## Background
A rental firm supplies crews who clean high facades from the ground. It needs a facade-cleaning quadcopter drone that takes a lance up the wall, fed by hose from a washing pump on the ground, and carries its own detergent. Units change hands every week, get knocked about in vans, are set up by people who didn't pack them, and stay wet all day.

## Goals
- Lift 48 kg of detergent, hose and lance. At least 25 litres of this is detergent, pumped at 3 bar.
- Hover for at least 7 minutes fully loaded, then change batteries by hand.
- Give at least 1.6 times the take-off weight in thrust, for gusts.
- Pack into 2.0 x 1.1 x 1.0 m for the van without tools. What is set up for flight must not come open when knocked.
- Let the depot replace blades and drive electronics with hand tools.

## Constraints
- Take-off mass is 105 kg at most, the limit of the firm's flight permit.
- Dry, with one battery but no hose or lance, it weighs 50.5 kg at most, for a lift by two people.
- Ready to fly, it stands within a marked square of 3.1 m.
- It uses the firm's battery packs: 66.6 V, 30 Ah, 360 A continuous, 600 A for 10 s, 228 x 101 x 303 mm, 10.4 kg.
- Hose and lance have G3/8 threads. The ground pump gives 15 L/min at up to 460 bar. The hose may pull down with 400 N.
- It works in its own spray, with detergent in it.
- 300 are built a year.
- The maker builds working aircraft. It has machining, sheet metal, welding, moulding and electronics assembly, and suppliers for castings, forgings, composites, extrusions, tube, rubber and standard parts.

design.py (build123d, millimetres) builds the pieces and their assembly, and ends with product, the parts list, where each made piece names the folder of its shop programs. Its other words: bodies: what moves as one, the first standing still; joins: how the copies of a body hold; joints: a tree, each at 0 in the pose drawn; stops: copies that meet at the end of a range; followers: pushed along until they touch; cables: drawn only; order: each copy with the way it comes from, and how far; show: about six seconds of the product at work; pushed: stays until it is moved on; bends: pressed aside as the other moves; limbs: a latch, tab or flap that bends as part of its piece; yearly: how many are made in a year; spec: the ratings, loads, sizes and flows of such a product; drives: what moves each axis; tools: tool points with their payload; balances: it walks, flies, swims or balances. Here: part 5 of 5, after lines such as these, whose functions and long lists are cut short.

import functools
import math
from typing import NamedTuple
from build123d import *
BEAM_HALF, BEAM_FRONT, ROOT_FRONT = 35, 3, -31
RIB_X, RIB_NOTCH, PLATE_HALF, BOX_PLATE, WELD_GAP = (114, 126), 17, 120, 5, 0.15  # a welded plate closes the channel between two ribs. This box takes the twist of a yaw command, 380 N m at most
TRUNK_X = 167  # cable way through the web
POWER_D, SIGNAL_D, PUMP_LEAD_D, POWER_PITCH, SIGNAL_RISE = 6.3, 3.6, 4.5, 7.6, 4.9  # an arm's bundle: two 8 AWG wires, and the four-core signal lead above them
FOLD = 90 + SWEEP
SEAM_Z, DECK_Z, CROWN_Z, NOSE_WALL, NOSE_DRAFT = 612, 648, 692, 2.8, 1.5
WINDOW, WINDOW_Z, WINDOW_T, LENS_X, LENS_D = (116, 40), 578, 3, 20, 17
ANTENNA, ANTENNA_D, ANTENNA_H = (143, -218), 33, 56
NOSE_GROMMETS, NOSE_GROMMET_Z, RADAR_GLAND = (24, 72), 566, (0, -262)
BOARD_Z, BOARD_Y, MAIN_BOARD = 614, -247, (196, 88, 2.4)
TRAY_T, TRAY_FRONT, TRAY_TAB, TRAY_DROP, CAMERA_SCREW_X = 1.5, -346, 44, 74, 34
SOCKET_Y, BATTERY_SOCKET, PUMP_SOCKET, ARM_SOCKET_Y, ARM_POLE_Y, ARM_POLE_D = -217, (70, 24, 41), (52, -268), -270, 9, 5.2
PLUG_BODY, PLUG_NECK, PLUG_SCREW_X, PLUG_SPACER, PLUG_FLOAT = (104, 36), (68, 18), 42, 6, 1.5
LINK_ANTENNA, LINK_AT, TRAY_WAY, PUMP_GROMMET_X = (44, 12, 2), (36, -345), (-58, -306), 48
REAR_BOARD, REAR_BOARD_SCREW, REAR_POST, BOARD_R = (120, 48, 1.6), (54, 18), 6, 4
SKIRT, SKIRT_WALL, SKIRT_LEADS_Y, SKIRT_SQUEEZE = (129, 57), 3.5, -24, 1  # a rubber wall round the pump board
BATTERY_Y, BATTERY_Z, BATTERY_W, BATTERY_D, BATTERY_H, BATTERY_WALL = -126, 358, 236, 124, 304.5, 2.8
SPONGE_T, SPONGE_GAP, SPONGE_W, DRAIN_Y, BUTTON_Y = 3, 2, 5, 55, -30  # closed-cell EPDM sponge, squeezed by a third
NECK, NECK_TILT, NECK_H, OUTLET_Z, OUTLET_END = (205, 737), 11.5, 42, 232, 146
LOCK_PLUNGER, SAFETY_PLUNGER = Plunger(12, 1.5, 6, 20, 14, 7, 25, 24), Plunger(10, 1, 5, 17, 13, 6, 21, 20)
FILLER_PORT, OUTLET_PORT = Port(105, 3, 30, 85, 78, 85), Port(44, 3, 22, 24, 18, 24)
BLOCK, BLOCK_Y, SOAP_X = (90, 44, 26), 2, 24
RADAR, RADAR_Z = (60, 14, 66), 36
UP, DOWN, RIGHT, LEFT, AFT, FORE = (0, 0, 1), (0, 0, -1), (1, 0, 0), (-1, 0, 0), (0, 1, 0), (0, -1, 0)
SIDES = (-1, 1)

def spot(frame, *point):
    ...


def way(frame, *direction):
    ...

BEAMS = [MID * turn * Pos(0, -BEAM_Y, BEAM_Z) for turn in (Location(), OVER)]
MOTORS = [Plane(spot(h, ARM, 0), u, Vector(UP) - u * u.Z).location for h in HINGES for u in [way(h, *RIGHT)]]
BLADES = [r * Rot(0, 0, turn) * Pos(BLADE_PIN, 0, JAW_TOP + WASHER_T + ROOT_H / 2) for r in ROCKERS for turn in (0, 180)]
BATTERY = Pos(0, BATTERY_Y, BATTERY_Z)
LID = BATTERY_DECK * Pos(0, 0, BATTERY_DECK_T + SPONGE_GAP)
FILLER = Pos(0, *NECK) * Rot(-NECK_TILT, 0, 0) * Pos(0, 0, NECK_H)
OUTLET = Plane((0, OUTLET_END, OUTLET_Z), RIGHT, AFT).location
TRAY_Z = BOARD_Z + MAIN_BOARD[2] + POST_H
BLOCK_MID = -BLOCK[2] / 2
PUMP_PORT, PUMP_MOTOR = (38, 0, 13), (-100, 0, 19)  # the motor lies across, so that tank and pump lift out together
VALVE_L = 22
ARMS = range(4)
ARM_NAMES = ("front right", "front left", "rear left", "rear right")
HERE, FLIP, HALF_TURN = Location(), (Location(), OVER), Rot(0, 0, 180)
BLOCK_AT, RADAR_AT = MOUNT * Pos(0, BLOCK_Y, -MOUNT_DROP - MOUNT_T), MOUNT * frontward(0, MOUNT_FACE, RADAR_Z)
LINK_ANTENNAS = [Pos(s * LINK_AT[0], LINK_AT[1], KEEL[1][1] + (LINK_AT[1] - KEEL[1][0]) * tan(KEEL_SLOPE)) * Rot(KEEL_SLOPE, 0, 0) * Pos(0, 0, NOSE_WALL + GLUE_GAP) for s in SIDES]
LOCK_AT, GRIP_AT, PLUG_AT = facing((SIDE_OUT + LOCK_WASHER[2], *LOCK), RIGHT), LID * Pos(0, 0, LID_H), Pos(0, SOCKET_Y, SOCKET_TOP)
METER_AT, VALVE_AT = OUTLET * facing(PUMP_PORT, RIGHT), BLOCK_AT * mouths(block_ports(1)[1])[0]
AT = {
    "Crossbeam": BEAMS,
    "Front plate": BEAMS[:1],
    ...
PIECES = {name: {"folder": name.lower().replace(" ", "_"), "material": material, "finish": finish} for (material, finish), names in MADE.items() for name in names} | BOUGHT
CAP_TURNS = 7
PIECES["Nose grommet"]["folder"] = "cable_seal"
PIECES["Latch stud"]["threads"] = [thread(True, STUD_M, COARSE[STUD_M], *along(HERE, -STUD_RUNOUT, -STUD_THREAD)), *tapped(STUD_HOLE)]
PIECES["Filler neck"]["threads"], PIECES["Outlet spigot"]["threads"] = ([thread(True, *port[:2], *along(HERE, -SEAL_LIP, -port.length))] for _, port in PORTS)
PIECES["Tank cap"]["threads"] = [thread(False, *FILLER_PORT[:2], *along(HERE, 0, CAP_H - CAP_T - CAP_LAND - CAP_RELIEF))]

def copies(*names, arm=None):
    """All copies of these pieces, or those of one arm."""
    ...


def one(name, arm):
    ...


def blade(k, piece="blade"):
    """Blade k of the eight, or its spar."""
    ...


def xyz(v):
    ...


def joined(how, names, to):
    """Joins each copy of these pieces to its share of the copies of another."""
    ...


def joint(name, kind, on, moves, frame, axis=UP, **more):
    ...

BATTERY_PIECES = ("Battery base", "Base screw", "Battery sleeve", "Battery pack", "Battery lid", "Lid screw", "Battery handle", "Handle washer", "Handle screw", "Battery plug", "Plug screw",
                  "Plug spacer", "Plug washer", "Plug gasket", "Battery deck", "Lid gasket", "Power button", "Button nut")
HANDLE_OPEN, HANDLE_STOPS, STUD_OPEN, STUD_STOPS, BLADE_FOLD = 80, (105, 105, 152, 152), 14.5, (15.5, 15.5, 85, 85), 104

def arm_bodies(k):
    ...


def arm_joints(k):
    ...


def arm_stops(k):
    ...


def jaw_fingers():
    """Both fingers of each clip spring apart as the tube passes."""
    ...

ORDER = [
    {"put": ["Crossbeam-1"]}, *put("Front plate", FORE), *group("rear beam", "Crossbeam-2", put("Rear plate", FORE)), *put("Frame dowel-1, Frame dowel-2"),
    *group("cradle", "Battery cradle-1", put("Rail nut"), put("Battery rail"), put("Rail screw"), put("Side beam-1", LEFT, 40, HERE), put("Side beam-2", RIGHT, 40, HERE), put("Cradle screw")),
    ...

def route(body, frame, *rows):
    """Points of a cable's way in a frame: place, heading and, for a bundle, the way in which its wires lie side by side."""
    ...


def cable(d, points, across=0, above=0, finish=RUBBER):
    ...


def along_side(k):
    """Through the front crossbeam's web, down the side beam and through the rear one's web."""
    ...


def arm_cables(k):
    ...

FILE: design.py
def body_cables():
    deck, shelf, packs = BOARD_Z + MAIN_BOARD[2], TRAY_Z + TRAY_T + 6, LID.position.Z + 4
    cover = AT["Cover grommet"][0]
    board, skirt = BEAM_FRONT - REAR_POST - 8, SKIRT[0] / 2
    to_cover = lambda z, out: (route("frame", BEAMS[1], ((-44, board, z), FORE), ((SKIRT_WALL - skirt + 1, SKIRT_LEADS_Y, z), LEFT), ((-skirt - 2, SKIRT_LEADS_Y, z), LEFT))
                               + route("frame", cover, ((0, z / 2.2, 3), UP)) + route("frame", HERE, *out))
    to_link = lambda x, y: route("frame", HERE, ((TRAY_WAY[0] + x, TRAY_WAY[1] + y, TRAY_Z - 8), UP), ((TRAY_WAY[0] + x, TRAY_WAY[1] + y, TRAY_Z), UP), ((TRAY_WAY[0] + x, -294, shelf + 1), AFT))
    return [  # the ties that hold leads and hose to beams, leg and crossbar are left out
        *(cable(9, route("battery", HERE, ((x, BATTERY_Y - 40, packs), FORE), ((x, SOCKET_Y + PLUG_NECK[1] / 2, packs), FORE))) for x in (-28, -17, 17, 28)),
        *(cable(3, route("battery", HERE, ((s * 12.5, BATTERY_Y - 38, packs - 4), (-s, -0.6, 0)), ((s * 6, BATTERY_Y - 54, packs), FORE), ((s * 6, SOCKET_Y + PLUG_NECK[1] / 2, packs), FORE))) for s in SIDES),
        *(cable(2, route("battery", HERE, ((s * 3, BATTERY_Y + BUTTON_Y, packs - 1), (s, 0, -0.8)), ((s * 12.5, BATTERY_Y + BUTTON_Y, packs - 4), (s, 0, 0)))) for s in SIDES),
        cable(3, route("frame", HERE, ((-3.5, TRAY_FRONT, WINDOW_Z), AFT), ((-3.5, -338, WINDOW_Z), AFT), ((-40, -312, 596), (-1, 0.3, 1))) + to_link(0, -2)),
        *(cable(2, route("frame", frame, ((0, 0, LINK_ANTENNA[2]), UP)) + route("frame", HERE, (via, (-1 - s, 0.3, 1))) + to_link(2.4 * s, 1.5))
          for s, frame, via in zip(SIDES, LINK_ANTENNAS, ((-56, -322, 575), (-10, -316, 562)))),
        *(cable(3, route("frame", HERE, ((s * ANTENNA[0], ANTENNA[1], DECK_Z - 4), DOWN), ((s * ANTENNA[0], ANTENNA[1], DECK_Z - 12), DOWN), ((s * 130, -226, 621), (-s, -0.8, 0)), ((s * 100, -244, 637), (-s, 0, 0.2)),
                         ((s * 40, -245, shelf), (-s, 0, 0)), ((s * 24, -272, shelf), FORE))) for s in SIDES),
        *(cable(4, route("frame", HERE, ((s * 43, -282, shelf), (-s, 0, 0)), ((s * 35, -282, shelf), (-s, 0, 0)))) for s in SIDES),
        *(cable(3, route("frame", HERE, ((x, y, shelf), AFT), ((x, -243, shelf), AFT), ((x, -232, shelf - 11), DOWN), ((x, -232, deck), DOWN))) for x, y in ((52, -250), (-52, -250))),
        cable(3, route("frame", HERE, ((0, -272, shelf), AFT), ((0, -246, shelf), AFT), ((0, -235, shelf - 11), DOWN), ((0, -235, deck), DOWN))),
        cable(3, route("frame", HERE, ((0, TRAY_FRONT, WINDOW_Z), AFT), ((0, -305, WINDOW_Z), AFT), ((0, -283, 600), UP), ((0, -283, BOARD_Z), UP))),
        cable(SIGNAL_D, route("frame", HERE, ((*RADAR_GLAND, BOARD_Z), DOWN), ((*RADAR_GLAND, 537), DOWN), ((16, -256, 523), (1, 0.5, 0)), ((60, -238, 524), (1, 0.2, 0)), ((104, -234, 521), (1, 0, -0.2)), ((124, -250, 498), (0, -0.7, -0.7)),
                              ((126, -285, 463), (0.2, -0.7, -0.7)), ((153, -298, 440), (0.4, -0.5, -0.8)), ((159, -311, 404), (0, -0.2, -1)), ((140, -318, 390), LEFT), ((80, -338, 400), LEFT))
              + route("frame", RADAR_AT, ((RADAR[0] / 2, -6, RADAR[1] / 2), LEFT))),
        cable(SIGNAL_D, route("frame", HERE, ((*PUMP_SOCKET, BOARD_Z - 7), DOWN)) + route("frame", AT["Pump grommet"][0], ((0, 0, -6), UP), ((0, 0, 3), UP)) + route("frame", BEAMS[0], ((66, 22, 0), RIGHT), ((PLATE_HALF, 25, 0), RIGHT))
              + along_side(2) + route("frame", BEAMS[1], ((TRUNK_X - 18, 12, 0), (-1, -0.3, 0)), ((PLATE_HALF, -4.5, 0), (-1, -0.8, 0)), ((skirt + 2, SKIRT_LEADS_Y, 0), LEFT), ((skirt - SKIRT_WALL - 1, SKIRT_LEADS_Y, 0), LEFT), ((50, board, 0), AFT)), 0, -SIGNAL_RISE),
        cable(PUMP_LEAD_D, to_cover(5, (((-98, 300, 419), DOWN), ((-128, 205, 290), (-0.1, -0.5, -1)))) + route("frame", OUTLET, (PUMP_MOTOR, RIGHT))),
        cable(SIGNAL_D, to_cover(-5, (((-86, 306, 419), DOWN), ((20, 215, 300), (0.6, -0.3, -1)), ((60, METER_AT.position.Y + 15, OUTLET_Z), FORE)))),
        cable(11, route("frame", METER_AT, ((0, 0, 66), UP)) + route("frame", HERE, ((145, 110, 250), (0, -1, 0.5)), ((132, -50, 338), FORE), ((80, -135, 344), (-1, -0.7, 0)), ((SOAP_X, -215, 344), FORE))
              + route("frame", VALVE_AT, ((0, 0, VALVE_L + 22), DOWN)), finish="#c9cacc plastic")]  # the detergent hose, 8 x 11, which goes on over both barbs


# Supply rails
#   66.6 V (75.6 V full), 340 A rated and 600 A peak: one pack, through the battery connector to the main board.
#     The power button on the lid works the pack's main switch, which cuts everything; the pack's CAN lead goes to the connector's signal pins.
#   66.6 V, 85 A rated and 150 A peak: main board to each speed controller, by two 8 AWG wires inside the arm, with a plug at both ends. A shunt in each controller limits it.
#   Three phases, 10 AWG: each speed controller through the motor plug to its motor, which needs no sensor and has no brake.
#   12 V, 5 A: power module to the main board, which gives camera and lamp a 1.5 A fuse, and the radar one of 0.5 A.
#   12 V for flight, 0.75 A: flight controller and receiver take it through two diodes, from the power module or from the main board's own converter. The receiver has its own fuse.
#   66.6 V, 1 A, with CAN: main board to pump board, along the left side beam. The pump board steps down to 48 V for the pump, and to 12 V for the flow meter.
#   Throttles: a CAN bus that only the flight controller and the four speed controllers share, and a pulse line to each, which it follows if the bus falls silent.
#   Battery, radar and pump board have a second CAN bus, and the receiver has a serial line of its own.
#   Satellite antennas: a coaxial lead each to the flight controller, which stops the motors by a disarm command on both throttle lines.
#   Radio link: an Ethernet lead from the camera to the receiver, and a coaxial lead from that to each link antenna on the keel.
CABLES = [*(c for k in ARMS for c in arm_cables(k)), *body_cables()]
SPIN = {f"{n} rotor": 1440 + stow for n, stow in zip(ARM_NAMES, (10, 15, 0, 0))}  # each stops where its folded blades clear the body
FOLDED_BLADES = {f"{n} blade {j + 1}": SIDES[j] * (-90 if k < 2 else 90) for k, n in enumerate(ARM_NAMES) for j in range(2)}
product = {
    "name": "Facade-cleaning quadcopter",
    "yearly": 300,
    "pieces": PIECES,
    "bodies": {"frame": ["Crossbeam-1"], **{name: body for k in ARMS for name, body in arm_bodies(k).items()}, "battery": copies(*BATTERY_PIECES), "lock pin": ["Lock pin-1"], "cap": ["Tank cap-1"]},
    "joins": [
        *joined("press", "Frame dowel", "Crossbeam"), *joined("press", "Pivot bush, Catch pin", "Arm socket"), *joined("press", "Teeter bush", "Hub rocker"), *joined("press", "Rail nut", "Battery cradle"),
        *([f"Foot sleeve-{i + 1}", ("Right skid-1", "Left skid-1")[i // 2], "press"] for i in range(4)), *joined("press", "Cap seal", "Filler neck"), *joined("press", "Union seal", "Outlet spigot"),  # stretched on
        *joined("press", "Bearing outer ring", "Motor base"), *joined("press", "Bearing inner ring", "Rotor shaft"),  # light fits; shoulders, circlip and shaft cap hold them endwise
        *joined("press", "Nose insert", "Nose bottom"),  # knurled, and melted in with a hot tip
        *joined("press", "Socket pin, Cable liner", "Arm socket"), *joined("press", "Saddle pin", "Motor saddle"), *joined("press", "Socket seal", "Battery socket"),
        *joined("glue", "Thermal pad", "ESC case"), *joined("glue", "Teeter buffer", "Hub fork"), *joined("glue", "Link antenna, Seam cord", "Nose bottom"),  # self-adhesive
        *joined("glue", "Lid gasket", "Battery deck"), *joined("glue", "Plug gasket", "Battery plug"),  # self-adhesive
        *joined("glue", "Battery deck", "Battery sleeve"),  # bedded in sealant, and held by the lid's screws
        ["Front plate-1", "Crossbeam-1", "weld"], ["Rear plate-1", "Crossbeam-2", "weld"], *([shot, f"Blade bush-{b + 1}", "overmould"] for b in range(len(BLADES)) for shot in (blade(b, "spar"), blade(b))),
        *joined("snap", "Pump grommet", "Nose bottom"), *joined("overmould", "CW blade", "CW spar"), *joined("overmould", "CCW blade", "CCW spar"),
        *joined("press", "Arm power plug", "Arm power socket"), *joined("press", "Motor plug", "Motor socket"), *joined("press", "ESC plug", "ESC socket"),  # plugged in, and held by the springs of its contacts
        *joined("glue", "Arm tube", "Arm socket"), *joined("glue", "Stator core", "Motor base"), *joined("glue", "Magnet ring", "Motor bell"),
        *joined("glue", "Camera bezel", "Nose bottom"), *joined("glue", "Cover glass", "Camera bezel"),
        *joined("glue", "Flight controller, Receiver, Power module", "Avionics tray"), *joined("glue", "Battery pack", "Battery base"),  # foam tape, which peels off
        *joined("clamp", "Arm collar", "Arm socket"), *joined("clamp", "ESC strap, Motor saddle, Saddle cap", "Arm tube"),
        *joined("snap", "Trunk grommet", "Crossbeam"), *joined("snap", "Nose grommet", "Nose bottom"), *joined("snap", "Cover grommet", "Rear cover"), *joined("snap", "Tray grommet", "Avionics tray"),
        *joined("solder", "Battery socket, Arm power socket", "Main board"), *joined("solder", "ESC socket", "ESC board"),
        *joined("weld", "Filler neck, Outlet spigot", "Tank"), *(["Tank-1", pad, "rests"] for pad in copies("Tank pad"))],
    "joints": [*(j for k in ARMS for j in arm_joints(k)),
               joint("battery lock", "slide", "frame", "lock pin", LOCK_AT, range=[0, LOCK_PLUNGER.pin]),
               joint("battery", "slide", "frame", "battery", BATTERY, range=[0, 330], after={"battery lock": LOCK_PLUNGER.pin}, comes_out=True, holds_by=["Lock pin-1", "Battery sleeve-1"]),
               joint("cap", "screw", "frame", "cap", FILLER, range=[0, 360 * CAP_TURNS], pitch=FILLER_PORT.pitch, comes_out=True)],
    "stops": [*(s for k in ARMS for s in arm_stops(k)), {"joint": "battery", "at": 0, "between": ["Battery base-1", "Battery cradle-1"]}],
    "limbs": jaw_fingers(),
    "bends": [*([buffer, one("Hub rocker", k)] for k in ARMS for buffer in copies("Teeter buffer", arm=k)), ["Socket seal-1", "Battery plug-1"]],
    "followers": [*({"joint": f"{n} stud", "between": [one("Latch handle", k), one("Catch pin", k)], "pushed": True} for k, n in enumerate(ARM_NAMES)),  # the handle turns about the catch pins, and swings the stud out
                  *({"joint": finger["name"], "between": [finger["name"], one("Arm tube", i // 2)], "toward": -1} for i, finger in enumerate(jaw_fingers()))],
    "drives": [{"joint": f"{n} rotor", "by": [one("Stator core", k), one("Magnet ring", k)], "rated": 18, "peak": 32, "speed": 18000} for k, n in enumerate(ARM_NAMES)],  # the speed without load; it hovers at 1800 rpm
    "tools": [{"on": "Lance block-1", "at": xyz(spot(BLOCK_AT, 0, -BLOCK[1] / 2, BLOCK_MID)), "payload_kg": 48}],  # all of it may hang on the block; in use the hose's weight hangs from the eyes, and the liquid lies in the tank
    "balances": True,
    "cables": CABLES,
    "order": ORDER,
    "show": [{"move": SPIN, "seconds": 3, "steady": True},
             {"move": FOLDED_BLADES | {f"{n} safety": SAFETY_PLUNGER.pin for n in ARM_NAMES}, "seconds": 0.8},
             {"move": {f"{n} latch": HANDLE_OPEN for n in ARM_NAMES}, "seconds": 0.6},
             {"move": {f"{n} stud": STUD_OPEN for n in ARM_NAMES}, "seconds": 0.3},
             {"move": {f"{n} fold": FOLD for n in ARM_NAMES[:2]}, "seconds": 1.2},
             {"move": {f"{n} fold": FOLD for n in ARM_NAMES[2:]}, "seconds": 1.2}],
    "spec": {
        "size": [None, None, 785],
        "grams": 50500,
        "volts": 66.6,
        "loads": [*({"on": one("Hub rocker", k), "newtons": 480, "way": xyz(way(MOTORS[k], *UP))} for k in (1, 3)),  # peak thrust on one diagonal, as in a full yaw command
                  {"on": "Blade bush-1", "newtons": 8000, "way": xyz(way(BLADES[0], *RIGHT))},  # a blade's pull at peak thrust
                  {"on": "Lance block-1", "newtons": 400, "way": DOWN, "at": xyz(spot(BLOCK_AT, 0, BLOCK[1] / 2, BLOCK_MID))},  # the hose, if it hangs without its sling
                  *({"on": eye, "newtons": 400, "way": DOWN} for eye in copies("Hose eye"))],
        "flows": [{"of": "water", "bar": 460, "in": xyz(spot(BLOCK_AT, 0, 16, BLOCK_MID)), "out": xyz(spot(BLOCK_AT, 0, -16, BLOCK_MID)), "bore": 9},
                  {"of": "detergent", "bar": 0.1, "in": xyz(spot(FILLER, 0, 0, -10)), "out": xyz(spot(METER_AT, 0, 0, 62)), "bore": 5},
                  {"of": "detergent", "bar": 3, "in": xyz(spot(VALVE_AT, 0, 0, VALVE_L + 18)), "out": xyz(spot(BLOCK_AT, SOAP_X, -16, BLOCK_MID)), "bore": 5}]},  # beyond the hose; 2.6 bar are left for the nozzle
}
